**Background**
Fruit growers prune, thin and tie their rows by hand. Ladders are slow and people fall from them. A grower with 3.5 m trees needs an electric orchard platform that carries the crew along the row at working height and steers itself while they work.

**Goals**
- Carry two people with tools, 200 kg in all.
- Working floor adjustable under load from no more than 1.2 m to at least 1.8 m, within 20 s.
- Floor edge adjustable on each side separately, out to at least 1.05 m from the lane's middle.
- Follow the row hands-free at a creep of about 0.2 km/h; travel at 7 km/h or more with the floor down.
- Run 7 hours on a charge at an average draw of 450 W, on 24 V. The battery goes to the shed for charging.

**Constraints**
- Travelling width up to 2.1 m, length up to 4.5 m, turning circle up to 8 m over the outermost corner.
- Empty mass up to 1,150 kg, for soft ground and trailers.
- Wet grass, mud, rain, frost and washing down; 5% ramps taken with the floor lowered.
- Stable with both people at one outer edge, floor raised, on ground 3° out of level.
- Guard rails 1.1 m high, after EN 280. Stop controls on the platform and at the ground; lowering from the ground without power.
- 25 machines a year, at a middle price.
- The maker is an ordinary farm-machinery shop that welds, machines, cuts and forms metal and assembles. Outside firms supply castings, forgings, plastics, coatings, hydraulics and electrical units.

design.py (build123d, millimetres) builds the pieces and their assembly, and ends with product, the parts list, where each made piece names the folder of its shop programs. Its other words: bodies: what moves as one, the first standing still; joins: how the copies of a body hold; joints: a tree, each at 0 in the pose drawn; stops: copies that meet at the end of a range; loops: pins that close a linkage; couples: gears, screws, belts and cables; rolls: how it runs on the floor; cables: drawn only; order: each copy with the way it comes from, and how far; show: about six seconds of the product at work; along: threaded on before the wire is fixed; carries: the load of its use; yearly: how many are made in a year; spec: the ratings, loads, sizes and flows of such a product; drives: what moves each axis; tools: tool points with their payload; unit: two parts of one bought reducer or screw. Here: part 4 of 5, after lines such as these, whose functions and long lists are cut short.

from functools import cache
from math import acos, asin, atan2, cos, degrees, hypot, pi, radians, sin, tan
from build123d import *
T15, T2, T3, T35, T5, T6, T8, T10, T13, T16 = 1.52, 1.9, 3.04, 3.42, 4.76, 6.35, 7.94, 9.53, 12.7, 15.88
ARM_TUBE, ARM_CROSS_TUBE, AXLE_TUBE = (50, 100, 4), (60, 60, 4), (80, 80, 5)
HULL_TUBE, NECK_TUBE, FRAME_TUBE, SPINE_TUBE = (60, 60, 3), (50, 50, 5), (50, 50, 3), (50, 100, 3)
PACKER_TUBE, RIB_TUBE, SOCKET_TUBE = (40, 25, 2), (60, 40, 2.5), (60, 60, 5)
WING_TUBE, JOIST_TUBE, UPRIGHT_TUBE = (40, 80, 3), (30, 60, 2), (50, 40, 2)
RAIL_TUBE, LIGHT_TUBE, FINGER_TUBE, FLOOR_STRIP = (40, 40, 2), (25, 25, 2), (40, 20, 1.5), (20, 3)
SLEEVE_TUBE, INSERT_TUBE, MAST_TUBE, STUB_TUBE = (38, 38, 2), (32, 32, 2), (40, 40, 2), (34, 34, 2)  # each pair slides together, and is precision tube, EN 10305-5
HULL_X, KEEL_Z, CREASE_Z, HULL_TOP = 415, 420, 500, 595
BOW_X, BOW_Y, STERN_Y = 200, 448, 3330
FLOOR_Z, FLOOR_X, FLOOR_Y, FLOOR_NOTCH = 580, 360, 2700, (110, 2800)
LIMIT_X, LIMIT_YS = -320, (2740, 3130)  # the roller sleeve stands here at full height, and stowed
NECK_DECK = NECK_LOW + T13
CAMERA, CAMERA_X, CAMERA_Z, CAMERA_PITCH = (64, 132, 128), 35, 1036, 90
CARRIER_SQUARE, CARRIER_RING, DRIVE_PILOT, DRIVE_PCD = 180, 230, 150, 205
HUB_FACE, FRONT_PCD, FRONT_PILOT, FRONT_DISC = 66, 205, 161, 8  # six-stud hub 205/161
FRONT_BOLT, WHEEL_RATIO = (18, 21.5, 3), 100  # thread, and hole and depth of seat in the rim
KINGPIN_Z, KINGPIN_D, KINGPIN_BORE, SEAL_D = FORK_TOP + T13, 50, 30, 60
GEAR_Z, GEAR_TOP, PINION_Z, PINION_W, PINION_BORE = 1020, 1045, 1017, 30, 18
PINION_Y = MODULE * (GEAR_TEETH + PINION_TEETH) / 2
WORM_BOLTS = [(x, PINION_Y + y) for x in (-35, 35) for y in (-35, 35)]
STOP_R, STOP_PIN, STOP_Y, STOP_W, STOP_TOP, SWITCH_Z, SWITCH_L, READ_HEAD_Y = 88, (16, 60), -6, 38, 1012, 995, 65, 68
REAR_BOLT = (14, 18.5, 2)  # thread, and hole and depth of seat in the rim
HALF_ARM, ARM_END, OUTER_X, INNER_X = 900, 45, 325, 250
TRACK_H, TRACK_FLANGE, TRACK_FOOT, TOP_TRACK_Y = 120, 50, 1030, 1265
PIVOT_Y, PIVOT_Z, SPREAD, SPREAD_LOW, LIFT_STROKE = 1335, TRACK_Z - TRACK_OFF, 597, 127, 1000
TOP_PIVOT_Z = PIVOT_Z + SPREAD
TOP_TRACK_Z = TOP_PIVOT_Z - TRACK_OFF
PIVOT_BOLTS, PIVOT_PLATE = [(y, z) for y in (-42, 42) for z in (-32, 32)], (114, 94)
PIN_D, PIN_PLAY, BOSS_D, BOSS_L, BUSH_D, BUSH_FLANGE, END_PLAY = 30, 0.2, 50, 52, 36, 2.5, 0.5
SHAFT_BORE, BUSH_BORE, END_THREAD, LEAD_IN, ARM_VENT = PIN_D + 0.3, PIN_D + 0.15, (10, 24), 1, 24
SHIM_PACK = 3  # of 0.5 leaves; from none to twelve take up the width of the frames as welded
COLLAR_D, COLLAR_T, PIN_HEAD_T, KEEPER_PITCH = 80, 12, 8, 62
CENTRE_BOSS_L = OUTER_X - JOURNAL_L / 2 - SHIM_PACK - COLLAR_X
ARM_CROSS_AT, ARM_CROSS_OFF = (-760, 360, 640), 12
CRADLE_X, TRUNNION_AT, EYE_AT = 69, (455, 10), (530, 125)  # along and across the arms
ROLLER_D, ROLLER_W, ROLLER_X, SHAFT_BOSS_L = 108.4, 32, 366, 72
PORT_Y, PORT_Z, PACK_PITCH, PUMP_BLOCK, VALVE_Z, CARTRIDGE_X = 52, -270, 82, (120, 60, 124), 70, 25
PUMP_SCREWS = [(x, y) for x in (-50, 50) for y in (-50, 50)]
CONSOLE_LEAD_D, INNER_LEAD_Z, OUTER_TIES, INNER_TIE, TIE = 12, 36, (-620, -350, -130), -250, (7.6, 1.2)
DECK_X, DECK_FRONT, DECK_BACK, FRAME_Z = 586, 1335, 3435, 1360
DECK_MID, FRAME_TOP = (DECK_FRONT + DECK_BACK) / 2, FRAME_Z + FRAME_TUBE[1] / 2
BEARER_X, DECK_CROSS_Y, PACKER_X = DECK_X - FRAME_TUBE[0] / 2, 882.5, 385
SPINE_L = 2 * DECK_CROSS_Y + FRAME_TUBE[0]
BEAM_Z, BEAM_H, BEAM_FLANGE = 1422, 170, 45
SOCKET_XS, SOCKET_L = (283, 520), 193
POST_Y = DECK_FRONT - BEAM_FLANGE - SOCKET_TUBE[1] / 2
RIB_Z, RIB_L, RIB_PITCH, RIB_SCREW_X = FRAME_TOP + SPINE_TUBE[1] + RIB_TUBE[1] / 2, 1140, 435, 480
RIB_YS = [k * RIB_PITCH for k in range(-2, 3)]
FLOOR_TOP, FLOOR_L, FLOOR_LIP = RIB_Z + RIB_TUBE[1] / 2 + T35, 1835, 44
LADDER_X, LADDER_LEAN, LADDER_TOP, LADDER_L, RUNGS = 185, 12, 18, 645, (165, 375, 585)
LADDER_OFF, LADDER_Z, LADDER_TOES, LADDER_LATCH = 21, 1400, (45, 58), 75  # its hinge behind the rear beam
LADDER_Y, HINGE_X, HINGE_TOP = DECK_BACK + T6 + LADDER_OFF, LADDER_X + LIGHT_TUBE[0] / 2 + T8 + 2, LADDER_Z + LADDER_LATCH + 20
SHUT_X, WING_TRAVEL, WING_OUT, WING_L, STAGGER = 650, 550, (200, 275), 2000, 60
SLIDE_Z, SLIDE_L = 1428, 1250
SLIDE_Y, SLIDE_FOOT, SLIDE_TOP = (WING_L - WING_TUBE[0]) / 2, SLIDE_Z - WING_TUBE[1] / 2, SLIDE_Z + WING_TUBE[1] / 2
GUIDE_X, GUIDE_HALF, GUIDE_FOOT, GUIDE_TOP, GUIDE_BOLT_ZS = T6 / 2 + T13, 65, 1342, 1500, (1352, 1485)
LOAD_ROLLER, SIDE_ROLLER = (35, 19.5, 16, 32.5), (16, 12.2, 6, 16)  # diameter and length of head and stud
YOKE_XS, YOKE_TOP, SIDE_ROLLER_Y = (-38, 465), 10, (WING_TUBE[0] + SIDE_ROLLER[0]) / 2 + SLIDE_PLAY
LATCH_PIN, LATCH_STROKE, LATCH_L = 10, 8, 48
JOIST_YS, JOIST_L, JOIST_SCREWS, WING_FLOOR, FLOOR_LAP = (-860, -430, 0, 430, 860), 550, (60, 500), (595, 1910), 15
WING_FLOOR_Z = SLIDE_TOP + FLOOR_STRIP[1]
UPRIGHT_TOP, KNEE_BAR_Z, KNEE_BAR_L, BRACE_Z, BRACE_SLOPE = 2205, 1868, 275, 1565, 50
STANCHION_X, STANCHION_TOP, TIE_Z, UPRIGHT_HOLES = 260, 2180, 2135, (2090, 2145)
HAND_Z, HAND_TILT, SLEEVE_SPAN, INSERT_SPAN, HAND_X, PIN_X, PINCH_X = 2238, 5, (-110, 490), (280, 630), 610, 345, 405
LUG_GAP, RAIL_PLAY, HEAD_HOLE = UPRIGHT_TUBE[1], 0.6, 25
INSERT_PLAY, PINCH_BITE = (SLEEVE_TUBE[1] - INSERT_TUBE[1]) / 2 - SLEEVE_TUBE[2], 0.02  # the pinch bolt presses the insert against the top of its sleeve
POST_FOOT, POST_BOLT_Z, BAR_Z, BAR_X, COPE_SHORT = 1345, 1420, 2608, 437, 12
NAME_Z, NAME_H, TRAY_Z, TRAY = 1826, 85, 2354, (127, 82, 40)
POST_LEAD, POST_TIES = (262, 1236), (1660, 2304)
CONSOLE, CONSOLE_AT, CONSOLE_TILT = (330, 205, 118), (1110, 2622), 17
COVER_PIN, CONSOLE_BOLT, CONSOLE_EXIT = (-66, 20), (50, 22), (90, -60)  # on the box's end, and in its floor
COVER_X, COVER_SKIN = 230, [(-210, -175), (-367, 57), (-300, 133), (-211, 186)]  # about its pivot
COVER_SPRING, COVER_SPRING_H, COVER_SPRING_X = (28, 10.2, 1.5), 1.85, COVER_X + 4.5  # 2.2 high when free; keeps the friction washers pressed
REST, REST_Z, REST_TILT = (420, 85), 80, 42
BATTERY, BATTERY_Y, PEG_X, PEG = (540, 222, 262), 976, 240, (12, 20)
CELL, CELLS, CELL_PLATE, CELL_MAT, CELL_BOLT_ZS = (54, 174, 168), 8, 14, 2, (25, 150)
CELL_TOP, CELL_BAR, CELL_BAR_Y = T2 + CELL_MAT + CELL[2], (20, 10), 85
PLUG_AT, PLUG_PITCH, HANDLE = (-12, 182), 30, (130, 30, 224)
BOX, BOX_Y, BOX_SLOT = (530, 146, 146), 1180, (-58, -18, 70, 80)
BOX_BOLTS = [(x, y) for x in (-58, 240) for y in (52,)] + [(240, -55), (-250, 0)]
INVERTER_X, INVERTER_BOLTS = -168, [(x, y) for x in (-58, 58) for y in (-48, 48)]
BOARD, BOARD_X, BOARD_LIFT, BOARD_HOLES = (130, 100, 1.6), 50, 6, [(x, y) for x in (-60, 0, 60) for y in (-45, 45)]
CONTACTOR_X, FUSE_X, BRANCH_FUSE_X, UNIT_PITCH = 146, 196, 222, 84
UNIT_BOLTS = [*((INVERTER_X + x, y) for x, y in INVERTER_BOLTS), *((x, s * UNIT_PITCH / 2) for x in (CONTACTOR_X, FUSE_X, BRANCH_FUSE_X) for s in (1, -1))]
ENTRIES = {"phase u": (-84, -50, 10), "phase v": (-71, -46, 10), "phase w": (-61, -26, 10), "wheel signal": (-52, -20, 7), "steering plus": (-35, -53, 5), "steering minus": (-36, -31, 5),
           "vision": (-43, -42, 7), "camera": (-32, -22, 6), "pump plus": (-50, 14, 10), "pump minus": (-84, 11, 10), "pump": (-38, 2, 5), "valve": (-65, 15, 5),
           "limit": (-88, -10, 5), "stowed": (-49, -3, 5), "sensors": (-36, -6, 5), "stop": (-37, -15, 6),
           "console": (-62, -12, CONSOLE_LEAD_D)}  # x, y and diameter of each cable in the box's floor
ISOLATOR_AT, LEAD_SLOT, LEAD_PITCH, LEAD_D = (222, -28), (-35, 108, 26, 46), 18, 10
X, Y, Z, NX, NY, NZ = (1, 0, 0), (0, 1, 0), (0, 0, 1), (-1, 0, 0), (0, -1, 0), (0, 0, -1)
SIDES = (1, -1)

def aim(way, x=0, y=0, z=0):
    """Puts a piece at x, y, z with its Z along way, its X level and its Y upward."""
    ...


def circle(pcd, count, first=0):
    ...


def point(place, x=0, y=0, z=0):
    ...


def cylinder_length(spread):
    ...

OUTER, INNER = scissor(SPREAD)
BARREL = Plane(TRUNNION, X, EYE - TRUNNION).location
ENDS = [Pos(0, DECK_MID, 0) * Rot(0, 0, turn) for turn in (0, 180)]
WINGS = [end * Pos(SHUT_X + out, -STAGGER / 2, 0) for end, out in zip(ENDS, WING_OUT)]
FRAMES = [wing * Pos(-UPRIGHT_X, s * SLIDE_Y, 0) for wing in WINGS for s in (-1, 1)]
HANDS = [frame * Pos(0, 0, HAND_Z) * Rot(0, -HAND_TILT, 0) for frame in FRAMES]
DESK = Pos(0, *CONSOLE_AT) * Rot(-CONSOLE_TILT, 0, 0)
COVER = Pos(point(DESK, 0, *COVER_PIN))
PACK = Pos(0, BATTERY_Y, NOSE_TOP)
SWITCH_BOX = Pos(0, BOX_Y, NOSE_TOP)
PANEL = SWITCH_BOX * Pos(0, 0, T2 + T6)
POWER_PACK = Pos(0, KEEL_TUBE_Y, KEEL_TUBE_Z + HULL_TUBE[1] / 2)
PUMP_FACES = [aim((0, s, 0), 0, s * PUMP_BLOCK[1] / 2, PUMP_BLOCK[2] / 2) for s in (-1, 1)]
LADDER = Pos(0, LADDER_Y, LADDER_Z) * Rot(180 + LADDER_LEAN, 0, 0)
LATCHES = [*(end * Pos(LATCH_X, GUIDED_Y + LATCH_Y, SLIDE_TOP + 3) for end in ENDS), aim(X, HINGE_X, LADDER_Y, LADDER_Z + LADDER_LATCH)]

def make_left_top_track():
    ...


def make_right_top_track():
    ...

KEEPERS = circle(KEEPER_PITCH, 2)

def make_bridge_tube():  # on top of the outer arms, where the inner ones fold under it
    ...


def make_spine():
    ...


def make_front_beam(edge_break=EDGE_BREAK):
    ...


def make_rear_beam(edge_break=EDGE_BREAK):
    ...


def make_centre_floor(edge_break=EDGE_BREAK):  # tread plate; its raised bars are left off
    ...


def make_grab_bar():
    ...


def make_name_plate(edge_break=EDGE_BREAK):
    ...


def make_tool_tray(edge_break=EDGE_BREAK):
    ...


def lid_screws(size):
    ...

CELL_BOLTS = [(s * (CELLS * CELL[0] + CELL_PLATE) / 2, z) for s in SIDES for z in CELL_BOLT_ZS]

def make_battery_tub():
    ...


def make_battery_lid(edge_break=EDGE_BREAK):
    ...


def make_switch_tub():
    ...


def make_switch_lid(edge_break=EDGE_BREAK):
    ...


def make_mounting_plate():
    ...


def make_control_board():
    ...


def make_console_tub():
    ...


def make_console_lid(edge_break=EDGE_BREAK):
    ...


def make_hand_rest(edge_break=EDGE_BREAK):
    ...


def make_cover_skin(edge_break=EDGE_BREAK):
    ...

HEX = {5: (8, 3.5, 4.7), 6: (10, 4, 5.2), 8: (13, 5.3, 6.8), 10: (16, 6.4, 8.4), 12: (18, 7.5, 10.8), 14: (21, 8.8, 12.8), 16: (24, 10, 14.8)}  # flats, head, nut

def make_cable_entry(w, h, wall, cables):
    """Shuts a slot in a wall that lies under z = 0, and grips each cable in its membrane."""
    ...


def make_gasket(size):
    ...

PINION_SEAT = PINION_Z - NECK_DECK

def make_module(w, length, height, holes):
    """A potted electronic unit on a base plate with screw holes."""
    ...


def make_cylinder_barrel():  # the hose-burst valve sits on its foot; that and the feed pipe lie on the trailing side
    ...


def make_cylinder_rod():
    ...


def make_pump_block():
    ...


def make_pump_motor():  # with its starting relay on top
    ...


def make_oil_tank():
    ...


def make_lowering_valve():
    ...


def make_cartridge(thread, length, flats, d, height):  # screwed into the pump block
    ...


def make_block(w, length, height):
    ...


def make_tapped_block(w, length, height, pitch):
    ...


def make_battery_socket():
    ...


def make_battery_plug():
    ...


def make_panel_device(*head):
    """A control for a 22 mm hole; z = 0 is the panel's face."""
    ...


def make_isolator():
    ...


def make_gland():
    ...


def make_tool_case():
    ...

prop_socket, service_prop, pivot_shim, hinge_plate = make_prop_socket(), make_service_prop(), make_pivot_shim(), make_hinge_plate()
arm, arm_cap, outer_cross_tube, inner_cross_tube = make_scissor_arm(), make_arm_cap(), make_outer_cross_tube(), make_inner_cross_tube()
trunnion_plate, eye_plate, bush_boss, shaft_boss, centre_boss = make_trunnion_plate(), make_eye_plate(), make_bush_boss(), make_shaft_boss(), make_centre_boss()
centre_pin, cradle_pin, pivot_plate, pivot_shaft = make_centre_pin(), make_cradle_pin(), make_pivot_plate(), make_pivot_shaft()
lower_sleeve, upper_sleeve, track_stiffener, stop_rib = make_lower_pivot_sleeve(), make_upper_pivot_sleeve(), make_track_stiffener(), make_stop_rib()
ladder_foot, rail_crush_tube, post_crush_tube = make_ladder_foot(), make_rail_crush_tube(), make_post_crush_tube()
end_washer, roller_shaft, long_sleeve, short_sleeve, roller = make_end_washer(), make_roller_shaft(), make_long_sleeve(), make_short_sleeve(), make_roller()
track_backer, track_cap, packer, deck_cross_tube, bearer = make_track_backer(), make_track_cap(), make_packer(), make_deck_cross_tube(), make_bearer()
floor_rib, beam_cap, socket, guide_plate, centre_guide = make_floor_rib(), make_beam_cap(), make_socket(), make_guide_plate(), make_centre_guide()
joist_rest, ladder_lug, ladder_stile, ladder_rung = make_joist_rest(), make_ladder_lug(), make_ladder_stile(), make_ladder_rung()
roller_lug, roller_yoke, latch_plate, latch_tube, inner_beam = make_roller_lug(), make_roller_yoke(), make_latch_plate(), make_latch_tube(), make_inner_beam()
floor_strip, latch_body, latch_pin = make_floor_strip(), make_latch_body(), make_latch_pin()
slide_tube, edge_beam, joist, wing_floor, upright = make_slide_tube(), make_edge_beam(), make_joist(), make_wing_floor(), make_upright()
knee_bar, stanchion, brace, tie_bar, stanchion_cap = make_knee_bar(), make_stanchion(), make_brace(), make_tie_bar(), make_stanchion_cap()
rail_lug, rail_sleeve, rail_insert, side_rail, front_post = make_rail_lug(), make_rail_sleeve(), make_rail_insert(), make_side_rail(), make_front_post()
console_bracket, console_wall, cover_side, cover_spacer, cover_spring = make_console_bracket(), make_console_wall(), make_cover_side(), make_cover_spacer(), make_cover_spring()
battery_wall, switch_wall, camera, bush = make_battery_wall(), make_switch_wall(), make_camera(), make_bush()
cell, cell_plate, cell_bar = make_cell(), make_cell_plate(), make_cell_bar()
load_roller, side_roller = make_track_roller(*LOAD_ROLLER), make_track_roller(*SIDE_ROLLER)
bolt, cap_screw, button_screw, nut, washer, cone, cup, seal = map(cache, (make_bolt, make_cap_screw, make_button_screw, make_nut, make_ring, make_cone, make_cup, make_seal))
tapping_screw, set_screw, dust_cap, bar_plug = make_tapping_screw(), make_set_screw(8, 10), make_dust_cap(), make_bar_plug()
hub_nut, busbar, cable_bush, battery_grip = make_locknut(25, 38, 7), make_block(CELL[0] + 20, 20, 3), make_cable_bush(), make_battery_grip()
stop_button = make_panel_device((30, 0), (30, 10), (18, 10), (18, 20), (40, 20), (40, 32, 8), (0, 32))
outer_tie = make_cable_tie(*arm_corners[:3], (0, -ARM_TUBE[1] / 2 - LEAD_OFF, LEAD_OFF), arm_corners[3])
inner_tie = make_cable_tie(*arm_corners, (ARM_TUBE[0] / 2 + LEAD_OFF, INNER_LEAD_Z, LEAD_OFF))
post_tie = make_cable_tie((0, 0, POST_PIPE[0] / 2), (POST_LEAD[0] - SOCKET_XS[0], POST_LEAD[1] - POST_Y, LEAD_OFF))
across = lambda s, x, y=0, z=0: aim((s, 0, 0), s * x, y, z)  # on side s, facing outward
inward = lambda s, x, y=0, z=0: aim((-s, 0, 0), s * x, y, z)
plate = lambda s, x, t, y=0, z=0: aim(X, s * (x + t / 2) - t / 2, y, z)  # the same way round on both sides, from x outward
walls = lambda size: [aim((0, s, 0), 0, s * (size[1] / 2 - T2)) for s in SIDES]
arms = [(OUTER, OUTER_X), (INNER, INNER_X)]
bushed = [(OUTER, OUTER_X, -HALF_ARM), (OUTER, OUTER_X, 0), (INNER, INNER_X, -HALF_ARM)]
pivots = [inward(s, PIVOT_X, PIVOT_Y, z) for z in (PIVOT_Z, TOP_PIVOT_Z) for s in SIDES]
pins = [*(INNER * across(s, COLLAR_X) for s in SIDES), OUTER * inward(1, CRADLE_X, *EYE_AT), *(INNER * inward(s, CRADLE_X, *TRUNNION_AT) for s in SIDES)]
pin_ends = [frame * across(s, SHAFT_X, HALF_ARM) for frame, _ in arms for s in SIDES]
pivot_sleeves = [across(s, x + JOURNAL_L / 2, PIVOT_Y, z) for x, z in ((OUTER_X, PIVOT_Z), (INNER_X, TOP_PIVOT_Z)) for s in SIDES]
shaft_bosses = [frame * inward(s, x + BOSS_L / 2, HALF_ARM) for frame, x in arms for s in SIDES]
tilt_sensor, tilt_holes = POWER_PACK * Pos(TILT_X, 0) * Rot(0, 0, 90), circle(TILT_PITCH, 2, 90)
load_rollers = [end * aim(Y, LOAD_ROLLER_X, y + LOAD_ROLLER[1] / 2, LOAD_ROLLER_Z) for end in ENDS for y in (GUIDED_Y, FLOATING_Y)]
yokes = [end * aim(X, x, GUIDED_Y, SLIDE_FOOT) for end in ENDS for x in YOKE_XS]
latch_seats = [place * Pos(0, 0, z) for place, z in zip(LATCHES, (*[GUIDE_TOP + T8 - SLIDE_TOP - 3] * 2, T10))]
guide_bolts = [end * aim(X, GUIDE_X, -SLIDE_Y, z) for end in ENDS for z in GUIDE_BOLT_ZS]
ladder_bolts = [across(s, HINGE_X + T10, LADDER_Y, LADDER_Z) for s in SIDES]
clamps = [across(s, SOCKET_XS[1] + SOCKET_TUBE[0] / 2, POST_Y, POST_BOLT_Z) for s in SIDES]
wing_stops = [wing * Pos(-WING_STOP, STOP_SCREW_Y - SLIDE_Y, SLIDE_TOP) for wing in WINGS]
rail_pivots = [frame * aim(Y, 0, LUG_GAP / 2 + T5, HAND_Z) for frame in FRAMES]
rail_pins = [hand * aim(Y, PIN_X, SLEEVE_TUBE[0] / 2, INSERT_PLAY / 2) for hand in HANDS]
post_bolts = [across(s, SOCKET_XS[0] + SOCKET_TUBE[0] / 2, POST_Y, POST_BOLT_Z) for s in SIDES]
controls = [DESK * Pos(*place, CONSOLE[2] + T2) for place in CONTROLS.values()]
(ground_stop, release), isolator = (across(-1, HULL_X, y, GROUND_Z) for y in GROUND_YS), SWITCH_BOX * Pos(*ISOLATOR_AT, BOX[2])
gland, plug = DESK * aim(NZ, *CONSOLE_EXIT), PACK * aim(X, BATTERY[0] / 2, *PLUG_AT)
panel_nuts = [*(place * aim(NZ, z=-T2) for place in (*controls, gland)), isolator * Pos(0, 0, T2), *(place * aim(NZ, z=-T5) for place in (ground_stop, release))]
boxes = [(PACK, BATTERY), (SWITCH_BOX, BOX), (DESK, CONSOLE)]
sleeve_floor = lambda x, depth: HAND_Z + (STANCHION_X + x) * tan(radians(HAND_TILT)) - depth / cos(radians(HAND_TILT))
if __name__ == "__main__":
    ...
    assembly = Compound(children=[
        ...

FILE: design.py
        *[OUTER * aim(X, 0, y, ARM_CROSS_OFF) * outer_cross_tube for y in ARM_CROSS_AT[::2]],  # Outer cross tube
        OUTER * aim(X, 0, ARM_CROSS_AT[1], (ARM_TUBE[1] + ARM_CROSS_TUBE[1]) / 2) * make_bridge_tube(),  # Bridge tube-1
        *[INNER * aim(X, 0, y, -ARM_CROSS_OFF) * inner_cross_tube for y in ARM_CROSS_AT],  # Inner cross tube
        *[OUTER * plate(s, CRADLE_X - T13, T13, *EYE_AT) * eye_plate for s in SIDES],  # Eye plate
        *[INNER * plate(s, CRADLE_X - T13, T13, *TRUNNION_AT) * trunnion_plate for s in SIDES],  # Trunnion plate
        *[frame * across(s, x - BOSS_L / 2, y) * bush_boss for frame, x, y in bushed for s in SIDES],  # Bush boss
        *[frame * aim((k, 0, 0), s * x + k * BOSS_L / 2, y) * bush for frame, x, y in bushed for s in SIDES for k in SIDES],  # Bush
        *[place * shaft_boss for place in shaft_bosses],  # Shaft boss
        *[place * aim(Y, 0, PIN_D / 2 + 10, SHAFT_BOSS_L - 9) * set_screw for place in shaft_bosses],  # Shaft set screw
        *[place * centre_boss for place in pins[:2]],  # Centre boss
        *[place * centre_pin for place in pins[:3]],  # Centre pin
        *[place * cradle_pin for place in pins[3:]],  # Cradle pin
        *[place * aim(NZ, x, y, -PIN_HEAD_T) * bolt(8, 16) for place in pins for x, y in KEEPERS],  # Keeper bolt
        *[place * pivot_plate for place in pivots],  # Pivot plate
        *[aim(X, 0, PIVOT_Y, z) * pivot_shaft for z in (PIVOT_Z, TOP_PIVOT_Z)],  # Pivot shaft
        *[place * lower_sleeve for place in pivot_sleeves[:2]],  # Lower pivot sleeve
        *[place * upper_sleeve for place in pivot_sleeves[2:]],  # Upper pivot sleeve
        *[place * washer(42, SHAFT_BORE, SHIM_PACK) for place in (*(p * Pos(0, 0, T13) for p in pivots), *(p * Pos(0, 0, CENTRE_BOSS_L) for p in pins[:2]))],  # Shim pack
        *[place * Pos(0, 0, -T2) * pivot_shim for place in pivots],  # Pivot shim
        *[place * aim(NZ, z=-T2 - T5) * button_screw(10, 25) for place in pivots],  # Pivot screw
        *[place * aim(NZ, y, z, -T2 - T5) * button_screw(10, 20) for place in pivots for y, z in PIVOT_BOLTS],  # Track screw
        *[frame * aim(X, 0, HALF_ARM) * roller_shaft for frame, _ in arms],  # Roller shaft
        *[OUTER * across(s, OUTER_X + BOSS_L / 2, HALF_ARM) * short_sleeve for s in SIDES],  # Short sleeve
        *[INNER * across(s, INNER_X + BOSS_L / 2, HALF_ARM) * long_sleeve for s in SIDES],  # Long sleeve
        *[frame * across(s, ROLLER_X, HALF_ARM) * roller for frame, _ in arms for s in SIDES],  # Roller
        *[place * end_washer for place in pin_ends],  # End washer
        *[place * Pos(0, 0, T5) * button_screw(10, 25) for place in pin_ends],  # End screw
        BARREL * make_cylinder_barrel(),  # Cylinder barrel-1
        BARREL * Pos(0, 0, cylinder_length(SPREAD)) * make_cylinder_rod(),  # Cylinder rod-1
        POWER_PACK * make_pump_block(),  # Pump block-1
        POWER_PACK * PUMP_FACES[0] * make_pump_motor(),  # Pump motor-1
        POWER_PACK * PUMP_FACES[1] * make_oil_tank(),  # Oil tank-1
        POWER_PACK * aim(NX, -PUMP_BLOCK[0] / 2, 0, VALVE_Z) * make_lowering_valve(),  # Lowering valve-1
        POWER_PACK * Pos(CARTRIDGE_X, 0, PUMP_BLOCK[2]) * make_cartridge(20, 18, 24, 18, 22),  # Flow valve-1
        POWER_PACK * Pos(-CARTRIDGE_X, 0, PUMP_BLOCK[2]) * make_cartridge(14, 12, 22, 21, 55),  # Pressure sensor-1
        release * make_panel_device((28, 0), (28, 5), (12, 5), (12, 22), (40, 26), (40, 34, 3), (0, 34)),  # Release knob-1
        tilt_sensor * make_module(44, 86, 24, tilt_holes),  # Tilt sensor-1
        *[tilt_sensor * Pos(x, y, 4) * cap_screw(5, 10) for x, y in tilt_holes],  # Sensor screw
        *[POWER_PACK * face * Pos(x, y, 6) * cap_screw(6, 16) for face in PUMP_FACES for x, y in PUMP_SCREWS],  # Pump screw
        *[POWER_PACK * aim(NZ, s * PACK_PITCH / 2, 0, -HULL_TUBE[2]) * cap_screw(10, 16) for s in SIDES],  # Pump bolt
        *[OUTER * aim(Y, OUTER_X, y) * outer_tie for y in OUTER_TIES],  # Outer arm tie
        INNER * aim(Y, INNER_X, INNER_TIE) * inner_tie,  # Inner arm tie-1

        aim(NY, HULL_X, STERN_Y, TOP_TRACK_Z) * make_left_top_track(),  # Left top track-1
        aim(Y, -HULL_X, STERN_Y, TOP_TRACK_Z) * make_right_top_track(),  # Right top track-1
        *[aim(NY, s * (HULL_X - TRACK_FLANGE / 2), TOP_TRACK_Y, TOP_TRACK_Z) * track_cap for s in SIDES],  # Track cap
        *[aim(Y, s * PACKER_X, DECK_MID - DECK_CROSS_Y, TOP_TRACK_Z + (TRACK_H + PACKER_TUBE[1]) / 2) * packer for s in SIDES],  # Packer
        *[aim(Y, s * PACKER_X, DECK_MID - FRAME_TUBE[0] / 2, TOP_TRACK_Z + (TRACK_H + PACKER_TUBE[1]) / 2) * track_backer for s in SIDES],  # Track backer
        *[aim(X, FRAME_TUBE[0] / 2 - BEARER_X, DECK_MID + k * DECK_CROSS_Y, FRAME_Z) * deck_cross_tube for k in (-1, 0, 1)],  # Deck cross tube
        *[end * aim(Y, BEARER_X, 0, FRAME_Z) * bearer for end in ENDS],  # Bearer
        *[end * aim(NY, 0, y - STAGGER / 2, FRAME_TOP) * joist_rest for end in ENDS for y in JOIST_YS],  # Joist rest
        aim(Y, 0, DECK_MID, FRAME_TOP + SPINE_TUBE[1] / 2) * make_spine(),  # Spine-1
        *[aim(X, 0, DECK_MID + y, RIB_Z) * floor_rib for y in RIB_YS],  # Floor rib
        Pos(0, DECK_FRONT, BEAM_Z) * make_front_beam(),  # Front beam-1
        *[across(s, DECK_X, DECK_FRONT - BEAM_FLANGE / 2, BEAM_Z) * beam_cap for s in SIDES],  # Beam cap
        aim(Y, 0, DECK_BACK, FRAME_Z) * make_rear_beam(),  # Rear beam-1
        *[Pos(s * x, POST_Y, BEAM_Z - BEAM_H / 2) * socket for x in SOCKET_XS for s in SIDES],  # Socket
        *[end * aim(X, 0, -SLIDE_Y, SLIDE_FOOT) * guide_plate for end in ENDS],  # Guide plate
        *[end * plate(s, T6 / 2, T13, -SLIDE_Y, SLIDE_FOOT) * centre_guide for end in ENDS for s in SIDES],  # Centre guide
        *[place * bolt(6, 40) for place in guide_bolts],  # Guide bolt
        *[place * aim(NZ, z=-2 * GUIDE_X) * nut(6, 1.8) for place in guide_bolts],  # Guide nut
        *[place * roller_lug for place in load_rollers],  # Roller lug
        *[place * load_roller for place in load_rollers],  # Load roller
        *[place * Pos(0, 0, T16) * nut(16, height=8) for place in load_rollers],  # Roller nut
        *[place * roller_yoke for place in yokes],  # Roller yoke
        *[place * aim(NY, s * SIDE_ROLLER_Y, YOKE_TOP) * side_roller for place in yokes for s in SIDES],  # Side roller
        *[seat * Pos(0, 0, -T8) * latch_plate for seat in latch_seats[:2]],  # Latch plate
        *[place * latch_body for place in LATCHES],  # Latch body
        *[place * latch_pin for place in LATCHES],  # Latch pin
        *[seat * nut(16, height=8) for seat in latch_seats],  # Latch nut
        *[place * Pos(0, 0, 30 - SOCKET_TUBE[2]) * bolt(10, 30) for place in clamps],  # Clamp screw
        *[place * nut(10) for place in clamps],  # Clamp nut
        Pos(0, DECK_MID, FLOOR_TOP) * make_centre_floor(),  # Centre floor-1
        *[Pos(s * RIB_SCREW_X, DECK_MID + y, FLOOR_TOP) * button_screw(5, 10) for s in SIDES for y in RIB_YS],  # Floor screw
        Pos(-165, 1640, FLOOR_TOP) * make_tool_case(),  # Tool case-1
        *[plate(s, HINGE_X, T8, DECK_MID + SPINE_L / 2, FRAME_Z) * ladder_lug for s in SIDES],  # Ladder lug
        *[plate(s, HINGE_X, T10, LADDER_Y, LADDER_Z) * hinge_plate for s in SIDES],  # Hinge plate
        *[LADDER * plate(s, LADDER_X + LIGHT_TUBE[0] / 2, T8) * ladder_foot for s in SIDES],  # Ladder foot
        *[LADDER * Pos(s * LADDER_X, 0, LADDER_TOP) * ladder_stile for s in SIDES],  # Ladder stile
        *[LADDER * aim(X, LIGHT_TUBE[0] / 2 - LADDER_X, 0, z) * Rot(0, 0, 180) * ladder_rung for z in RUNGS],  # Ladder rung
        *[place * bolt(10, 35) for place in ladder_bolts],  # Ladder bolt
        *[place * Pos(0, 0, -T10 - 2) * washer(30, 10.5, 2) for place in ladder_bolts],  # Ladder washer
        *[place * aim(NZ, z=-T10 - 2 - T8) * nut(10, 3) for place in ladder_bolts],  # Ladder nut

        *[wing * aim(X, -SLIDE_L, -SLIDE_Y, SLIDE_Z) * latch_tube for wing in WINGS],  # Latch tube
        *[wing * aim(X, -SLIDE_L, SLIDE_Y, SLIDE_Z) * Rot(0, 0, 180) * slide_tube for wing in WINGS],  # Slide tube
        *[wing * aim(Y, -WING_TUBE[0] / 2, 0, SLIDE_Z) * edge_beam for wing in WINGS],  # Edge beam
        *[wing * aim(NX, -WING_TUBE[0], y, WING_FLOOR_Z - JOIST_TUBE[1] / 2) * joist for wing in WINGS for y in JOIST_YS],  # Joist
        *[wing * aim(Y, -WING_TUBE[0] - JOIST_L - JOIST_TUBE[0] / 2, 0, WING_FLOOR_Z - JOIST_TUBE[1] / 2) * inner_beam for wing in WINGS],  # Inner beam
        *[wing * aim(Y, FLOOR_STRIP[0] / 2 - WING_TUBE[0], 0, SLIDE_TOP + FLOOR_STRIP[1] / 2) * floor_strip for wing in WINGS],  # Floor strip
        *[wing * Pos(-WING_TUBE[0], 0, WING_FLOOR_Z) * wing_floor for wing in WINGS],  # Wing floor
        *[wing * Pos(-WING_TUBE[0] - x, y, WING_FLOOR_Z + T35) * tapping_screw for wing in WINGS for x in JOIST_SCREWS for y in JOIST_YS],  # Wing screw
        *[place * cap_screw(8, 12) for place in wing_stops],  # Wing stop screw
        *[place * aim(NZ, z=-WING_TUBE[2]) * nut(8) for place in wing_stops],  # Wing stop nut
        *[frame * Pos(0, 0, SLIDE_TOP) * upright for frame in FRAMES],  # Upright
        *[frame * aim(X, UPRIGHT_TUBE[0] / 2, 0, KNEE_BAR_Z) * knee_bar for frame in FRAMES],  # Knee bar
        *[frame * aim((1, 0, tan(radians(BRACE_SLOPE))), UPRIGHT_TUBE[0] / 2, 0, BRACE_Z) * brace for frame in FRAMES],  # Brace
        *[frame * Pos(STANCHION_X, 0, KNEE_BAR_Z + RAIL_TUBE[1] / 2) * stanchion for frame in FRAMES],  # Stanchion
        *[frame * aim(X, UPRIGHT_TUBE[0] / 2, 0, TIE_Z) * tie_bar for frame in FRAMES],  # Tie bar
        *[frame * Pos(STANCHION_X, 0, STANCHION_TOP) * stanchion_cap for frame in FRAMES],  # Stanchion cap
        *[frame * aim((0, s, 0), 0, s * LUG_GAP / 2, HAND_Z) * rail_lug for frame in FRAMES for s in SIDES],  # Rail lug
        *[frame * Pos(STANCHION_X, 0, sleeve_floor(12, SLEEVE_TUBE[1] / 2 - SLEEVE_TUBE[2])) * cap_screw(16, 70) for frame in FRAMES],  # Prop bolt
        *[frame * aim(NZ, STANCHION_X, 0, sleeve_floor(-14, SLEEVE_TUBE[1] / 2)) * nut(16, height=8) for frame in FRAMES],  # Sleeve nut
        *[frame * Pos(STANCHION_X, 0, STANCHION_TOP + T8) * nut(16) for frame in FRAMES],  # Prop nut
        *[hand * aim(X) * rail_sleeve for hand in HANDS],  # Rail sleeve
        *[hand * aim(Y) * rail_crush_tube for hand in HANDS],  # Rail crush tube
        *[hand * aim(NZ, PINCH_X, 0, -SLEEVE_TUBE[1] / 2) * nut(8) for hand in HANDS],  # Pinch nut
        *[hand * aim(NZ, PINCH_X, 0, INSERT_PLAY - INSERT_TUBE[1] / 2 - 20 + PINCH_BITE) * bolt(8, 20) for hand in HANDS],  # Pinch bolt
        *[place * bolt(10, 65) for place in rail_pivots],  # Rail pivot bolt
        *[place * aim(NZ, z=-LUG_GAP - 2 * T5) * nut(10, 3) for place in rail_pivots],  # Rail pivot nut
        *[hand * aim(X, INSERT_SPAN[0], 0, INSERT_PLAY) * rail_insert for hand in HANDS],  # Rail insert
        *[hand * aim(Y, HAND_X, SLIDE_Y, INSERT_PLAY) * side_rail for hand in HANDS[::2]],  # Side rail
        *[place * bolt(8, 50) for place in rail_pins],  # Rail bolt
        *[place * aim(NZ, z=-SLEEVE_TUBE[0]) * nut(8, 2.4) for place in rail_pins],  # Rail nut

        *[Pos(s * SOCKET_XS[0], POST_Y, POST_FOOT) * front_post for s in SIDES],  # Front post
        *[aim(X, s * SOCKET_XS[0], POST_Y, POST_BOLT_Z) * post_crush_tube for s in SIDES],  # Post crush tube
        *[place * bolt(10, 75) for place in post_bolts],  # Post bolt
        *[place * aim(NZ, z=-SOCKET_TUBE[0]) * nut(10, 3) for place in post_bolts],  # Post nut
        aim(X, 0, POST_Y, BAR_Z) * make_grab_bar(),  # Grab bar-1
        *[Pos(SOCKET_XS[0], POST_Y, z) * post_tie for z in POST_TIES],  # Post tie
        *[across(s, BAR_X, POST_Y, BAR_Z) * bar_plug for s in SIDES],  # Bar plug
        aim(NY, 0, POST_Y, NAME_Z) * make_name_plate(),  # Name plate-1
        Pos(0, POST_Y - T2 / 2, TRAY_Z) * make_tool_tray(),  # Tool tray-1
        *[DESK * plate(s, CONSOLE[0] / 2, T5) * console_bracket for s in SIDES],  # Console bracket
        DESK * make_console_tub(),  # Console tub-1
        *[DESK * wall * console_wall for wall in walls(CONSOLE)],  # Console wall
        DESK * Pos(0, 0, CONSOLE[2]) * make_console_lid(),  # Console lid-1
        DESK * Pos(0, CONSOLE[1] / 2, REST_Z) * Rot(REST_TILT, 0, 0) * Pos(0, 0, -T3) * make_hand_rest(),  # Hand rest-1
        *[DESK * across(s, CONSOLE[0] / 2 + T5, *CONSOLE_BOLT) * bolt(6, 16) for s in SIDES],  # Console bolt
        *[DESK * inward(s, CONSOLE[0] / 2 - T2, *CONSOLE_BOLT) * nut(6, 1.8) for s in SIDES],  # Console nut
        *[DESK * inward(s, CONSOLE[0] / 2 - T2, *COVER_PIN) * nut(10) for s in SIDES],  # Cover nut
        *[COVER * across(s, CONSOLE[0] / 2 + T5) * cover_spacer for s in SIDES],  # Cover spacer
        *[COVER * across(s, x) * washer(30, 10.5, 2) for s in SIDES for x in (COVER_X - T15 - 2, COVER_X)],  # Friction washer
        *[COVER * across(s, COVER_X + 2) * washer(30, 10.5, 2.5) for s in SIDES],  # Cover washer
        *[COVER * across(s, COVER_SPRING_X) * cover_spring for s in SIDES],  # Cover spring
        *[COVER * across(s, COVER_SPRING_X + COVER_SPRING_H) * bolt(10, 90) for s in SIDES],  # Cover bolt
        COVER * aim(X) * make_cover_skin(),  # Cover skin-1
        *[COVER * plate(s, COVER_X - T15, T15) * cover_side for s in SIDES],  # Cover side
        *[place * stop_button for place in (controls[0], ground_stop)],  # Stop button
        controls[1] * make_panel_device((38, 0), (38, 5), (14, 24), (8, 24), (8, 48), (16, 50), (18, 76, 6), (0, 76)),  # Joystick-1
        controls[2] * make_panel_device((44, 0), (44, 8, 2), (0, 8)),  # Battery gauge-1
        gland * make_gland(),  # Console gland-1
        *[place * nut(22, height=5, flats=27) for place in panel_nuts],  # Panel nut
        DESK * Pos(0, 40, T2) * make_tapped_block(110, 30, 26, 80),  # Terminal strip-1
        *[DESK * aim(NZ, s * 40, 40) * button_screw(5, 12) for s in SIDES],  # Terminal screw

        PACK * make_battery_tub(),  # Battery tub-1
        *[PACK * wall * battery_wall for wall in walls(BATTERY)],  # Battery wall
        PACK * Pos(0, 0, BATTERY[2]) * make_battery_lid(),  # Battery lid-1
        PACK * Pos(0, 0, T2) * make_block(CELLS * CELL[0], BATTERY[1] - 2 * T2, CELL_MAT),  # Cell mat-1
        *[PACK * Pos((k - (CELLS - 1) / 2) * CELL[0], 0, T2 + CELL_MAT) * cell for k in range(CELLS)],  # Cell
        *[PACK * Pos(x, 0, T2) * cell_plate for x, _ in CELL_BOLTS[::2]],  # Cell plate
        *[PACK * Pos(0, s * CELL_BAR_Y, CELL_TOP) * cell_bar for s in SIDES],  # Cell bar
        *[PACK * Pos(x, s * CELL_BAR_Y, CELL_TOP + CELL_BAR[1]) * cap_screw(6, 25) for x, _ in CELL_BOLTS[::2] for s in SIDES],  # Cell bar screw
        *[PACK * Pos((k - CELLS / 2) * CELL[0], 62 if k % 2 else -62, CELL_TOP + 4) * busbar for k in range(1, CELLS)],  # Busbar
        PACK * Pos(0, 0, CELL_TOP) * make_block(200, 80, 22),  # Battery management unit-1
        *[PACK * wall * Pos(x, z, T2) * button_screw(6, 16) for wall in walls(BATTERY) for x, z in CELL_BOLTS],  # Cell screw
        PACK * Pos((CELLS - 1) / 2 * CELL[0], -62, CELL_TOP + 4) * make_block(28, 20, 20),  # Cell fuse-1
        *[PACK * across(s, BATTERY[0] / 2, 0, HANDLE[2]) * battery_grip for s in SIDES],  # Battery grip
        PACK * Pos(0, 0, BATTERY[2]) * make_gasket(BATTERY),  # Battery gasket-1
        SWITCH_BOX * Pos(0, 0, BOX[2]) * make_gasket(BOX),  # Switch gasket-1
        DESK * Pos(0, 0, CONSOLE[2]) * make_gasket(CONSOLE),  # Console gasket-1
        plug * make_battery_socket(),  # Battery socket-1
        plug * make_battery_plug(),  # Battery plug-1
        *[plug * aim(NZ, s * PLUG_PITCH, 0, -T2) * button_screw(5, 12) for s in SIDES],  # Socket screw
        SWITCH_BOX * make_switch_tub(),  # Switch tub-1
        *[SWITCH_BOX * wall * switch_wall for wall in walls(BOX)],  # Switch wall
        SWITCH_BOX * Pos(0, 0, BOX[2]) * make_switch_lid(),  # Switch lid-1
        *[box * wall * Pos(x, z, 2 * T2) * tapping_screw for box, size in boxes for wall in walls(size) for x, z in lid_screws(size)],  # Lid screw
        SWITCH_BOX * Pos(0, 0, T2) * make_mounting_plate(),  # Mounting plate-1
        *[PANEL * Pos(x, y) * button_screw(6, 20) for x, y in BOX_BOLTS],  # Box screw
        *[aim(NZ, x, BOX_Y + y, HULL_TOP) * nut(6) for x, y in BOX_BOLTS],  # Box nut
        PANEL * Pos(*BOX_SLOT[:2]) * make_cable_entry(*BOX_SLOT[2:], T6 + T2 + T3, [(x - BOX_SLOT[0], y - BOX_SLOT[1], d) for x, y, d in ENTRIES.values()]),  # Floor grommet-1
        SWITCH_BOX * aim(X, BOX[0] / 2, *LEAD_SLOT[:2]) * make_cable_entry(*LEAD_SLOT[2:], T2, [(0, s * LEAD_PITCH / 2, LEAD_D) for s in SIDES]),  # Lead grommet-1

        PANEL * Pos(INVERTER_X, 0) * make_module(136, 116, 55, INVERTER_BOLTS),  # Inverter-1
        PANEL * Pos(CONTACTOR_X, 0) * make_module(46, 98, 62, circle(UNIT_PITCH, 2, 90)),  # Main contactor-1
        PANEL * Pos(FUSE_X, 0) * make_module(28, 98, 30, circle(UNIT_PITCH, 2, 90)),  # Main fuse-1
        PANEL * Pos(BRANCH_FUSE_X, 0) * make_module(20, 98, 22, circle(UNIT_PITCH, 2, 90)),  # Steering fuse-1
        *[PANEL * Pos(x, y, 4) * cap_screw(5, 10) for x, y in UNIT_BOLTS],  # Unit screw
        isolator * make_isolator(),  # Isolator-1
        *[PANEL * Pos(BOARD_X + x, y) * washer(6, 3.2, BOARD_LIFT) for x, y in BOARD_HOLES],  # Board spacer
        PANEL * Pos(BOARD_X, 0, BOARD_LIFT) * make_control_board(),  # Control board-1
        *[PANEL * Pos(BOARD_X + x, y, BOARD_LIFT + BOARD[2]) * cap_screw(3, 12) for x, y in BOARD_HOLES],  # Board screw
    ])


# ---- Shorthand for the product's lists
def runs(text):
    """'Cheek 1-2, Bow' gives [[Cheek-1, Cheek-2], [Bow-1]]."""
    out = []
    for item in text.split(", "):
        name, _, numbers = item.rpartition(" ") if item[-1].isdigit() else (item, "", "1")
        first, _, last = numbers.partition("-")
        out.append([f"{name}-{k}" for k in range(int(first), int(last or first) + 1)])
    return out


def each(*texts):
    return [copy for text in texts for run in runs(text) for copy in run]


def deal(a, b):
    """Pairs two lists; the longer is shared out in order over the shorter."""
    count = max(len(a), len(b))
    return [(a[k * len(a) // count], b[k * len(b) // count]) for k in range(count)]


def joined(how, *rows):
    return [[a, b, how] for hosts, text in rows for run in runs(text) for a, b in deal(each(hosts), run)]


def put(text, travel, *ways):
    """A step for each kind of piece and each way that its copies come from."""
    if text.startswith("@"):
        return [{"put": [text], "from": ways[0], "travel": travel}]
    steps = []
    for run in runs(text):
        pairs = deal(run, ways)
        steps += [{"put": [copy for copy, w in pairs if w == way], "from": way, "travel": travel} for way in dict.fromkeys(ways)]
    return steps


def steer(name, *moves):
    """A piece or a group that is led in by several moves, given from its place outward."""
    return [{"put": [name], "path": list(moves)}]


def unit(text, travel=0, way=Z):
    """The first piece of a group, or the parts of one bought unit."""
    return [{"put": each(text), **({"from": way, "travel": travel} if travel else {})}]


def group(name, *steps):
    return [{"group": name, "steps": sum(steps, [])}]


def toward(place, way=Z):
    return tuple(round(b - a, 4) for a, b in zip(point(place), point(place, *way)))


def made(material, finish, *names):
    return {name: {"folder": name.lower().replace(" ", "_"), "material": material, "finish": finish} for name in ", ".join(names).split(", ")}


def standard(sizes):
    return {name: {"bought": size, **({"finish": "zinc steel"} if size[:7] in ("ISO4762", "ISO7380", "ISO4026") else {})} for size, names in sizes.items() for name in names.split(", ")}


def bought(what, finish, grams, *threads, material="steel", **more):
    return {"bought": what, "finish": finish, "material": material, "grams": grams, **({"threads": sum(threads, [])} if threads else {}), **more}


def tapped(d, pitch, starts, way, depth, male=False):
    return [{"male": male, "d": d, "pitch": pitch, "from": p, "to": tuple(Vector(p) + Vector(way) * depth)} for p in starts]


def cable(d, finish, *legs, bend=3.3):
    """Runs along the corners that each leg gives on its body, with every bend rounded to so many diameters."""
    corners = [(body, Vector(p)) for body, *points in legs for p in points]
    ways = [(b - a).normalized() for (_, a), (_, b) in zip(corners, corners[1:])]
    through = [(*corners[0], ways[0])]
    for (body, p), before, after in zip(corners[1:], ways, ways[1:]):
        lead = bend * d * tan(radians(before.get_angle(after)) / 2)
        through += [(body, p - before * lead, before), (body, p + after * lead, after)] if lead > 1 else [(body, p, after)]
    through.append((*corners[-1], ways[-1]))
    through = [now for now, last in zip(through, [None, *through]) if not last or (now[1] - last[1]).length > 3]
    return {"d": d, "finish": finish, "through": [[body, [round(v, 1) for v in p], [round(v, 3) for v in way]] for body, p, way in through]}


def abreast(path, offset):
    """The corners of a cable that keeps that offset from the path of its bundle, from the second corner on."""
    points = [Vector(p) for p in path]
    ways = [(b - a).normalized() for a, b in zip(points, points[1:])]
    for p, before, after in zip(points[1:], ways, ways[1:] + ways[-1:]):
        mitre = before + after
        yield p + offset - before * offset.dot(mitre) / before.dot(mitre)
        offset = offset - mitre * 2 * offset.dot(mitre) / mitre.dot(mitre)


def inside(place, *points):
    return [point(place, *p) for p in points]


S235, S355, STAINLESS, C45, CRMO = "mild steel S235", "structural steel S355", "stainless steel 304", "steel C45", "alloy steel 42CrMo4"
BLACK, ORANGE, RED = "black rubber", "orange plastic", "red plastic"
WHEEL_DRIVE = "AC wheel motor 24 V 2 kW with planetary reducer 100:1, spring brake and encoder, IP67"
WORM_DRIVE, CYLINDER = "DC motor 24 V 250 W with worm gearbox 150:1", "hydraulic cylinder 63/45 x 520, single-acting, with hose-burst valve"
CELL_PACK = "LiFePO4 battery 25.6 V 160 Ah with protection, 200 A terminal fuse and thermistor"
FRONT_WHEEL, REAR_WHEEL = "traction wheel 31x15.5-15", "traction wheel 23x8.5-12"
LATCH = "stainless index plunger M16 x 1.5, sprung pin 10, stroke 8, with rest position"
PANEL_THREAD = tapped(22, 1.5, [(0, 0, 0)], NZ, 14, male=True)

PIECES = {
    **made(S235, "zinc steel",
           "Cheek, Bow, Stern plate, Tail plate, Nose deck, Battery peg, Rear floor, Finger guard",
           "Track nose, Rest pad, Hanger, Step loop, Foot gusset, Knee gusset, Snout, Belly plate, Hood tab, Fork foot, Liner cover, Lead duct, Arm cap",
           "End washer, Track cap, Front beam, Beam cap, Rear beam, Guide plate, Ladder lug, Ladder foot, Stanchion cap, Rail lug, Name plate, Tool tray, Console bracket",
           "Pivot shim, Joist rest, Roller lug, Roller yoke, Latch plate, Hinge plate, Floor strip"),
    **made(S355, "zinc steel",
           "Left hull side, Right hull side, Nose web, Left track, Right track, Left top track, Right top track, Track stiffener, Track backer, Steering stop, Stop rib",
           "Hull cross tube, Keel tube, Guard leg, Guard bar, Hanger bar, Neck head, Right neck head, Neck slope, Neck prop, Neck plate, Bulkhead, Axle beam, Axle web, Axle flange",
           "Fork side, Fork rib, Fork pad, Carrier plate, Carrier tube, Carrier ring, Scissor arm, Outer cross tube, Bridge tube, Inner cross tube, Eye plate, Trunnion plate",
           "Bush boss, Shaft boss, Centre boss, Pivot plate, Lower pivot sleeve, Upper pivot sleeve, Short sleeve, Long sleeve, Packer, Deck cross tube, Bearer, Spine",
           "Floor rib, Socket, Ladder stile, Ladder rung, Slide tube, Edge beam, Joist, Upright, Knee bar, Brace, Stanchion, Tie bar, Rail sleeve, Rail insert",
           "Side rail, Front post, Grab bar, Rail crush tube, Post crush tube, Fork top, Fork arch, Rear arch, Fork liner, Prop socket, Service prop, Latch tube, Inner beam"),
    **made(STAINLESS, "stainless steel",
           "Hood nose, Hood front, Hood, Hood slope, Hood back, Hood lap, Camera arm, Camera back, Visor, Pointer foot, Pointer leg, Pointer arm, Pointer stub, Pointer mast, Mast collar, Pointer finger",
           "Console tub, Console wall, Console lid, Hand rest, Cover skin, Cover side, Cover spacer, Battery tub, Battery wall, Battery lid, Switch tub, Switch wall, Switch lid"),
    **made(C45, "zinc steel", "Kingpin housing, Stub axle, Rear hub, Centre pin, Cradle pin"),
    **made(CRMO, "zinc steel", "Roller shaft, Pivot shaft"),
    **made(CRMO, "blackened steel", "Kingpin, Steering gear, Steering pinion"),
    **made("aluminium 5052-H32", "aluminium", "Centre floor, Wing floor, Mounting plate"),
    **made("aluminium 6061-T6", "aluminium", "Twin spacer"),
    **made("acetal (POM)", "white plastic", "Roller, Centre guide"),
    **made("FR4", "green", "Control board"),
    **standard({
        "ISO4017 M6x12": "Mast bolt", "ISO4017 M6x16": "Console bolt", "ISO4017 M6x40": "Guide bolt",
        "ISO4017 M8x16": "Keeper bolt", "ISO4017 M8x20": "Pinch bolt, Camera arm bolt", "ISO4017 M8x25": "Gearmotor bolt", "ISO4017 M8x50": "Rail bolt",
        "ISO4017 M10x20": "Service bolt", "ISO4017 M10x30": "Clamp screw", "ISO4017 M10x35": "Ladder bolt", "ISO4017 M10x65": "Rail pivot bolt", "ISO4017 M10x75": "Post bolt", "ISO4017 M10x90": "Cover bolt",
        "ISO4017 M12x30": "Stub bolt, Housing bolt, Crown bolt", "ISO4017 M12x35": "Kingpin bolt",
        "ISO4017 M16x30": "Carrier bolt", "ISO7089 M16": "Carrier washer",
        "ISO4762 M3x12": "Board screw", "ISO4762 M5x10": "Unit screw, Module screw, Sensor screw", "ISO4762 M8x12": "Wing stop screw",
        "ISO4762 M6x16": "Pinion screw, Pump screw", "ISO4762 M6x25": "Cell bar screw", "ISO4762 M8x20": "Pointer screw", "ISO4762 M10x16": "Pump bolt", "ISO4762 M14x30": "Spindle screw",
        "ISO7380 M5x8": "Hood screw", "ISO7380 M5x10": "Visor screw, Floor screw", "ISO7380 M5x12": "Camera screw, Terminal screw, Socket screw",
        "ISO7380 M6x8": "Liner screw", "ISO7380 M6x16": "Cell screw", "ISO7380 M6x20": "Box screw", "ISO7380 M10x20": "Tail screw, Track screw", "ISO7380 M10x25": "End screw, Pivot screw",
        "ISO4026 M8x10": "Shaft set screw", "TAPPING 4.8x13": "Wing screw, Lid screw", "ISO2338 16x60": "Stop pin",
        "ISO7040 M6": "Guide nut, Console nut", "ISO7040 M8": "Rail nut", "ISO7040 M10": "Rail pivot nut, Post nut, Ladder nut",
        "ISO4032 M16": "Prop nut", "ISO4035 M16": "Sleeve nut", "ISO4035 M16x1.5": "Roller nut, Latch nut", "ISO4035 M12x1": "Switch nut"}),
    **{name: bought(f"weld nut M{d}", "zinc steel", grams, tapped(d, pitch, [(0, 0, 0)], Z, HEX[d][2]))
       for names, d, pitch, grams in (("Box nut", 6, 1, 3), ("Pinch nut, Camera arm nut, Wing stop nut", 8, 1.25, 6), ("Tail nut, Clamp nut", 10, 1.5, 11), ("Crown nut", 12, 1.75, 16))
       for name in names.split(", ")},
    **{name: bought(f"stainless weld nut M{d}", "stainless steel", grams, tapped(d, pitch, [(0, 0, 0)], Z, HEX[d][2]), material=STAINLESS)
       for name, d, pitch, grams in (("Visor nut", 5, 0.8, 1.2), ("Mast nut", 6, 1, 2.5), ("Cover nut", 10, 1.5, 11))},
    **{name: bought("nylon washer 10.5 x 30 x 2", "white plastic", 1.4, material="PA6") for name in ("Friction washer", "Ladder washer")},
    "Cover washer": bought("large washer ISO 7093 M10", "stainless steel", 12, material=STAINLESS),
    "Cover spring": bought("disc spring washer DIN 2093 28 x 10.2 x 1.5, free height 2.2, zinc flake", "zinc steel", 6),
    "Prop bolt": bought("socket cap screw M16 x 70, 8.8, threaded to the head", "zinc steel", 135, tapped(16, 2, [(0, 0, 0)], NZ, 70, male=True)),
    "Panel nut": bought("locknut M22 x 1.5", "black plastic", 3, tapped(22, 1.5, [(0, 0, 0)], Z, 5), material="PA6"),
    "Kingpin locknut": bought("self-locking bearing nut KM10", "steel", 140, tapped(KINGPIN_D, 1.5, [(0, 0, 0)], Z, 11)),
    "Hub locknut": bought("self-locking bearing nut KM5", "steel", 28, tapped(25, 1.5, [(0, 0, 0)], Z, 7)),
    **{name: bought(f"wheel bolt M{d} x 1.5 x {length} with 90 degree cone", "zinc steel", grams, tapped(d, 1.5, [(0, 0, (d - hole) / 2 - seat)], NZ, length, male=True))
       for name, (d, hole, seat), length, grams in (("Front wheel bolt", FRONT_BOLT, 20, 115), ("Rear wheel bolt", REAR_BOLT, 80, 140))},
    **{name: bought(f"sealed stud-type track roller {size}", "steel", grams, tapped(stud, pitch, [(0, 0, 0)], Z, length, male=True), material="bearing steel 100Cr6")
       for name, size, (_, _, stud, length), pitch, grams in (("Load roller", "KR35", LOAD_ROLLER, 1.5, 170), ("Side roller", "KR16", SIDE_ROLLER, 1, 19))},
    "Latch body": bought(LATCH, "stainless steel", 60, tapped(16, 1.5, [(0, 0, 0)], Z, LATCH_L, male=True), material=STAINLESS),
    "Latch pin": bought(LATCH, "stainless steel", 60, material=STAINLESS),
    **{name: bought("cable tie 7.6 wide", "black plastic", 3, material="PA6") for name in ("Outer arm tie", "Inner arm tie", "Post tie")},
    "Shim pack": bought("six shim rings DIN 988 30 x 42 x 0.5", "stainless steel", 16, material=STAINLESS),
    "Gear key": bought("parallel key DIN 6885 A 14x9x50", "steel", 46),
    "Pinion key": bought("parallel key DIN 6885 A 6x6x24", "steel", 6),
    "Pinion washer": bought("end washer 6.4 x 25 x 2", "zinc steel", 7),
    "Board spacer": bought("spacer 3.2 x 6 x 6", "white plastic", 0.2, material="PA6"),
    "Bush": bought("flanged dry plain bearing bush 30 x 36 x 22, acetal", "black plastic", 14, material="acetal (POM)"),
    "Bar plug": bought("tube plug 42.4", "black plastic", 12, material="LDPE"),
    "Grommet": bought("cable grommet 7 x 14", BLACK, 1, material="rubber EPDM"),
    "Floor grommet": bought("membrane grommet 70 x 80 for 17 cables", BLACK, 18, material="rubber EPDM"),
    "Lead grommet": bought("membrane grommet 26 x 46 for 2 cables", BLACK, 4, material="rubber EPDM"),
    "Cable bush": bought("cable bush for a 30 bore", BLACK, 3, material="rubber EPDM"),
    "Arch grommet": bought("edge grommet 44 x 27", BLACK, 3, material="rubber EPDM"),
    "Lead seal": bought("sealing grommet for a 50 hole and 4 cables", BLACK, 30, material="rubber EPDM"),
    **{f"{name} gasket": bought("self-adhesive EPDM sponge tape 10 x 6", BLACK, 11, material="foam") for name in ("Battery", "Switch", "Console")},
    "Battery grip": bought("recessed grip 130 x 30", "black plastic", 30, material="PA6-GF30"),
    "Dust cap": bought("rubber-covered end cap 62 x 8", BLACK, 22, material="rubber NBR"),
    **{f"{name} {part}": bought(f"taper roller bearing {size}", "steel", round(share * grams), material="bearing steel 100Cr6")
       for name, size, grams in (("Kingpin", 30210, 540), ("Inner hub", 30208, 420), ("Outer hub", 30206, 230)) for part, share in (("cone", 0.65), ("cup", 0.35))},
    **{name: bought(f"shaft seal {size}", BLACK, 40, material="rubber NBR") for name, size in (("Hub seal", "50x80x8"), ("Lower kingpin seal", "60x90x10"), ("Upper kingpin seal", "70x90x10"))},
    "Front tyre": bought(FRONT_WHEEL, BLACK, 36000, material="rubber"),
    "Front rim": bought(FRONT_WHEEL, "#b4bec8 paint", 18000),
    "Rear tyre": bought(REAR_WHEEL, BLACK, 9500, material="rubber"),
    "Rear rim": bought(REAR_WHEEL, "#c8d0d8 paint", 6500),
    "Reducer spindle": bought(WHEEL_DRIVE, "dark grey paint", 10500, tapped(14, 2, [(x, y, 0) for x, y in circle(DRIVE_PCD, 4)], Z, 18)),
    "Reducer hub": bought(WHEEL_DRIVE, "dark grey paint", 13000, tapped(FRONT_BOLT[0], 1.5, [(x, y, HUB_FACE) for x, y in circle(FRONT_PCD, 6)], NZ, 16)),
    **{name: bought(WHEEL_DRIVE, finish, grams) for name, finish, grams in (
        ("Reducer cone", "steel", 850), ("Reducer cup", "steel", 450), ("Reducer seal", BLACK, 90), ("Planet gear", "steel", 750), ("Traction motor housing", "aluminium", 2000),
        ("Traction stator", "copper", 5200), ("Traction rotor", "steel", 4000), ("Motor bearing", "steel", 130), ("Traction brake", "blackened steel", 1500), ("Traction encoder", "black plastic", 150))},
    "Steering gearmotor": bought(WORM_DRIVE, "aluminium", 5800, tapped(8, 1.25, [(x, y - PINION_Y, 0) for x, y in WORM_BOLTS], Z, 16)),
    "Steering output shaft": bought(WORM_DRIVE, "steel", 1200, tapped(6, 1, [(0, 0, PINION_SEAT + PINION_W - 1)], NZ, 16)),
    "Encoder ring": bought("magnetic ring of an absolute angle encoder 116 x 144", "dark grey plastic", 250),
    "Encoder head": bought("read head of an absolute angle encoder, 24 V", "black plastic", 60, tapped(8, 1.25, [(0, 0, 0)], NZ, 12, male=True)),
    "Limit switch": bought("inductive proximity switch M12, flush, 4 mm range, 24 V", "nickel", 25, tapped(12, 1, [(0, 0, 0)], Z, SWITCH_L, male=True)),
    "Steering driver": bought("DC motor driver 24 V 30 A, CAN, IP67", "aluminium", 450, material="aluminium A380"),
    "Vision computer": bought("row-following computer 24 V 12 W, CAN, IP67", "black paint", 520, material="aluminium A380"),
    **{name: bought(what, "black paint", 1100, tapped(5, 0.8, [(0, 0, s * CAMERA_PITCH / 2) for s in SIDES], NY, 12), material="aluminium A380")
       for name, what in (("Camera", "3D time-of-flight camera 24 V 4 W, CAN"), ("Camera lamp", "infrared illuminator 24 V 25 W"))},
    "Cylinder barrel": bought(CYLINDER, "black paint", 9500),
    "Cylinder rod": bought(CYLINDER, "chrome", 10000),
    "Pump block": bought("gear pump 2.6 ml in its manifold, with check valve and relief valve 45 bar", "aluminium", 2800,
                         tapped(10, 1.5, [(s * PACK_PITCH / 2, 0, 0) for s in SIDES], Z, 18), tapped(20, 1.5, [(-PUMP_BLOCK[0] / 2, 0, VALVE_Z)], X, 20),
                         *(tapped(d, 1.5, [(s * CARTRIDGE_X, 0, PUMP_BLOCK[2])], NZ, 20) for s, d in ((1, 20), (-1, 14))),
                         *(tapped(6, 1, inside(face, *PUMP_SCREWS), toward(face, NZ), 12) for face in PUMP_FACES), material="aluminium 6061-T6"),
    "Pump motor": bought("DC pump motor 24 V 1.2 kW with starting relay", "black paint", 7000),
    "Oil tank": bought("oil tank 2.6 l with breather cap", "white plastic", 300, material="HDPE"),
    "Lowering valve": bought("solenoid lowering valve 24 V 20 W with sprung cable release", "black paint", 400, tapped(20, 1.5, [(0, 0, 0)], NZ, 18, male=True)),
    "Flow valve": bought("pressure-compensated flow valve 6 l/min, in line with the lowering valve", "zinc steel", 90, tapped(20, 1.5, [(0, 0, 0)], NZ, 18, male=True)),
    "Pressure sensor": bought("pressure sensor 100 bar, 24 V, CAN, IP67", "stainless steel", 90, tapped(14, 1.5, [(0, 0, 0)], NZ, 12, male=True), material=STAINLESS),
    "Tilt sensor": bought("two-axis inclinometer 24 V, CAN, IP67, with sounder", "black plastic", 120, material="PA6-GF30"),
    "Release knob": bought("pull knob 22 mm with Bowden cable, for emergency lowering", RED, 220, PANEL_THREAD, material="PA6"),
    "Cell": bought(CELL_PACK, "blue plastic", 3300, material="aluminium 3003-H14"),
    "Cell mat": bought(CELL_PACK, "black plastic", 170, material="PP"),
    "Cell fuse": bought(CELL_PACK, "black plastic", 60, material="PA6-GF30"),
    "Cell plate": bought(CELL_PACK, "black plastic", 600, *(tapped(6, 1, [(0, s * (BATTERY[1] / 2 - T2), z - T2) for z in CELL_BOLT_ZS], (0, -s, 0), 18) for s in SIDES),
                         tapped(6, 1, [(0, s * CELL_BAR_Y, CELL_TOP - T2) for s in SIDES], NZ, 17), material="PA6-GF30"),
    "Cell bar": bought(CELL_PACK, "black plastic", 124, material="PA6-GF30"),
    "Busbar": bought(CELL_PACK, "copper", 40, material="copper"),
    "Battery management unit": bought(CELL_PACK, "black paint", 450, material="aluminium 6063-T6"),
    "Battery socket": bought("battery connector 175 A, fixed half", RED, 150, tapped(5, 0.8, [(s * PLUG_PITCH, 0, 0) for s in SIDES], Z, 12), material="PC"),
    "Battery plug": bought("battery connector 175 A, cable half", RED, 130, material="PC"),
    "Isolator": bought("battery isolator switch 24 V 250 A", RED, 180, tapped(22, 1.5, [(0, 0, 0)], Z, 14, male=True), material="PA6"),
    "Main fuse": bought("fuse 160 A in its holder", "black plastic", 110, material="PA6-GF30"),
    "Steering fuse": bought("fuse 30 A in its holder", "black plastic", 40, material="PA6-GF30"),
    "Main contactor": bought("contactor 24 V 200 A", "black plastic", 420, material="PA6-GF30"),
    "Inverter": bought("AC traction inverter 24 V 250 A, CAN, with brake output and encoder input", "black plastic", 1400, material="aluminium A380"),
    "Stop button": bought("emergency stop button 22 mm, two normally closed contacts", RED, 60, PANEL_THREAD, material="PA6"),
    "Joystick": bought("joystick 22 mm, two axes, with lift rocker, CAN", "black plastic", 90, PANEL_THREAD, material="PA6"),
    "Battery gauge": bought("battery gauge 22 mm, CAN", "black plastic", 40, PANEL_THREAD, material="PA6"),
    "Console gland": bought("cable gland M22", "black plastic", 15, tapped(22, 1.5, [(0, 0, 0)], NZ, 10, male=True), material="PA6"),
    "Terminal strip": bought("terminal strip, 12 ways", "blue plastic", 70, tapped(5, 0.8, [(s * 40, 0, 0) for s in SIDES], Z, 12), material="PA6"),
    "Tool case": bought("tool case", "black plastic", 1500, material="PP", prop=True),
}
PIECES["Steering stop"]["threads"] = tapped(12, 1, [(0, SWITCH_Z - NECK_DECK, 0)], Z, T13)
PIECES["Rear floor"]["threads"] = tapped(12, 1, [(LIMIT_X, y - FLOOR_Y, 0) for y in LIMIT_YS], Z, T3)

LATCH_NAMES = ("left latch", "right latch", "ladder latch")
BODIES = {
    "chassis": each("Left hull side"),
    "fork": each("Fork side, Fork rib 1-2, Fork foot, Fork top, Fork arch, Rear arch, Fork pad, Kingpin, Kingpin bolt 1-6, Kingpin cone 1-2, Gear key, Steering gear, Kingpin locknut, Cable bush 1-4",
                 "Fork liner, Liner cover, Liner screw 1-3, Crown bolt 1-4, Crown nut 1-4, Arch grommet, Lead duct, Lead seal, Carrier washer 1-4",
                 "Stop pin, Encoder ring, Carrier plate, Carrier tube, Carrier ring, Carrier bolt 1-4, Spindle screw 1-4, Reducer spindle, Reducer cone 1-2, Planet gear 1-3",
                 "Traction motor housing, Traction stator, Motor bearing 1-2, Traction brake, Traction encoder",
                 "Pointer foot, Pointer leg, Pointer arm, Pointer screw 1-2, Pointer stub, Pointer mast, Mast collar, Pointer finger, Mast bolt, Mast nut"),
    "front wheel": each("Reducer hub, Reducer cup 1-2, Reducer seal, Front tyre, Front rim, Front wheel bolt 1-6"),
    "rotor": each("Traction rotor"),
    "pinion": each("Steering output shaft, Pinion key, Steering pinion, Pinion washer, Pinion screw"),
    "left wheel": each("Rear hub 1, Inner hub cup 1, Outer hub cup 1, Hub seal 1, Dust cap 1, Twin spacer 1, Rear tyre 1-2, Rear rim 1-2, Rear wheel bolt 1-5"),
    "right wheel": each("Rear hub 2, Inner hub cup 2, Outer hub cup 2, Hub seal 2, Dust cap 2, Twin spacer 2, Rear tyre 3-4, Rear rim 3-4, Rear wheel bolt 6-10"),
    "outer arms": each("Scissor arm 1-2, Outer cross tube 1-2, Bridge tube, Eye plate 1-2, Bush boss 1-4, Bush 1-8, Shaft boss 1-2, Shaft set screw 1-2, Centre pin 3, Keeper bolt 5-6",
                       "Roller shaft 1, Short sleeve 1-2, End washer 1-2, End screw 1-2, Outer arm tie 1-3"),
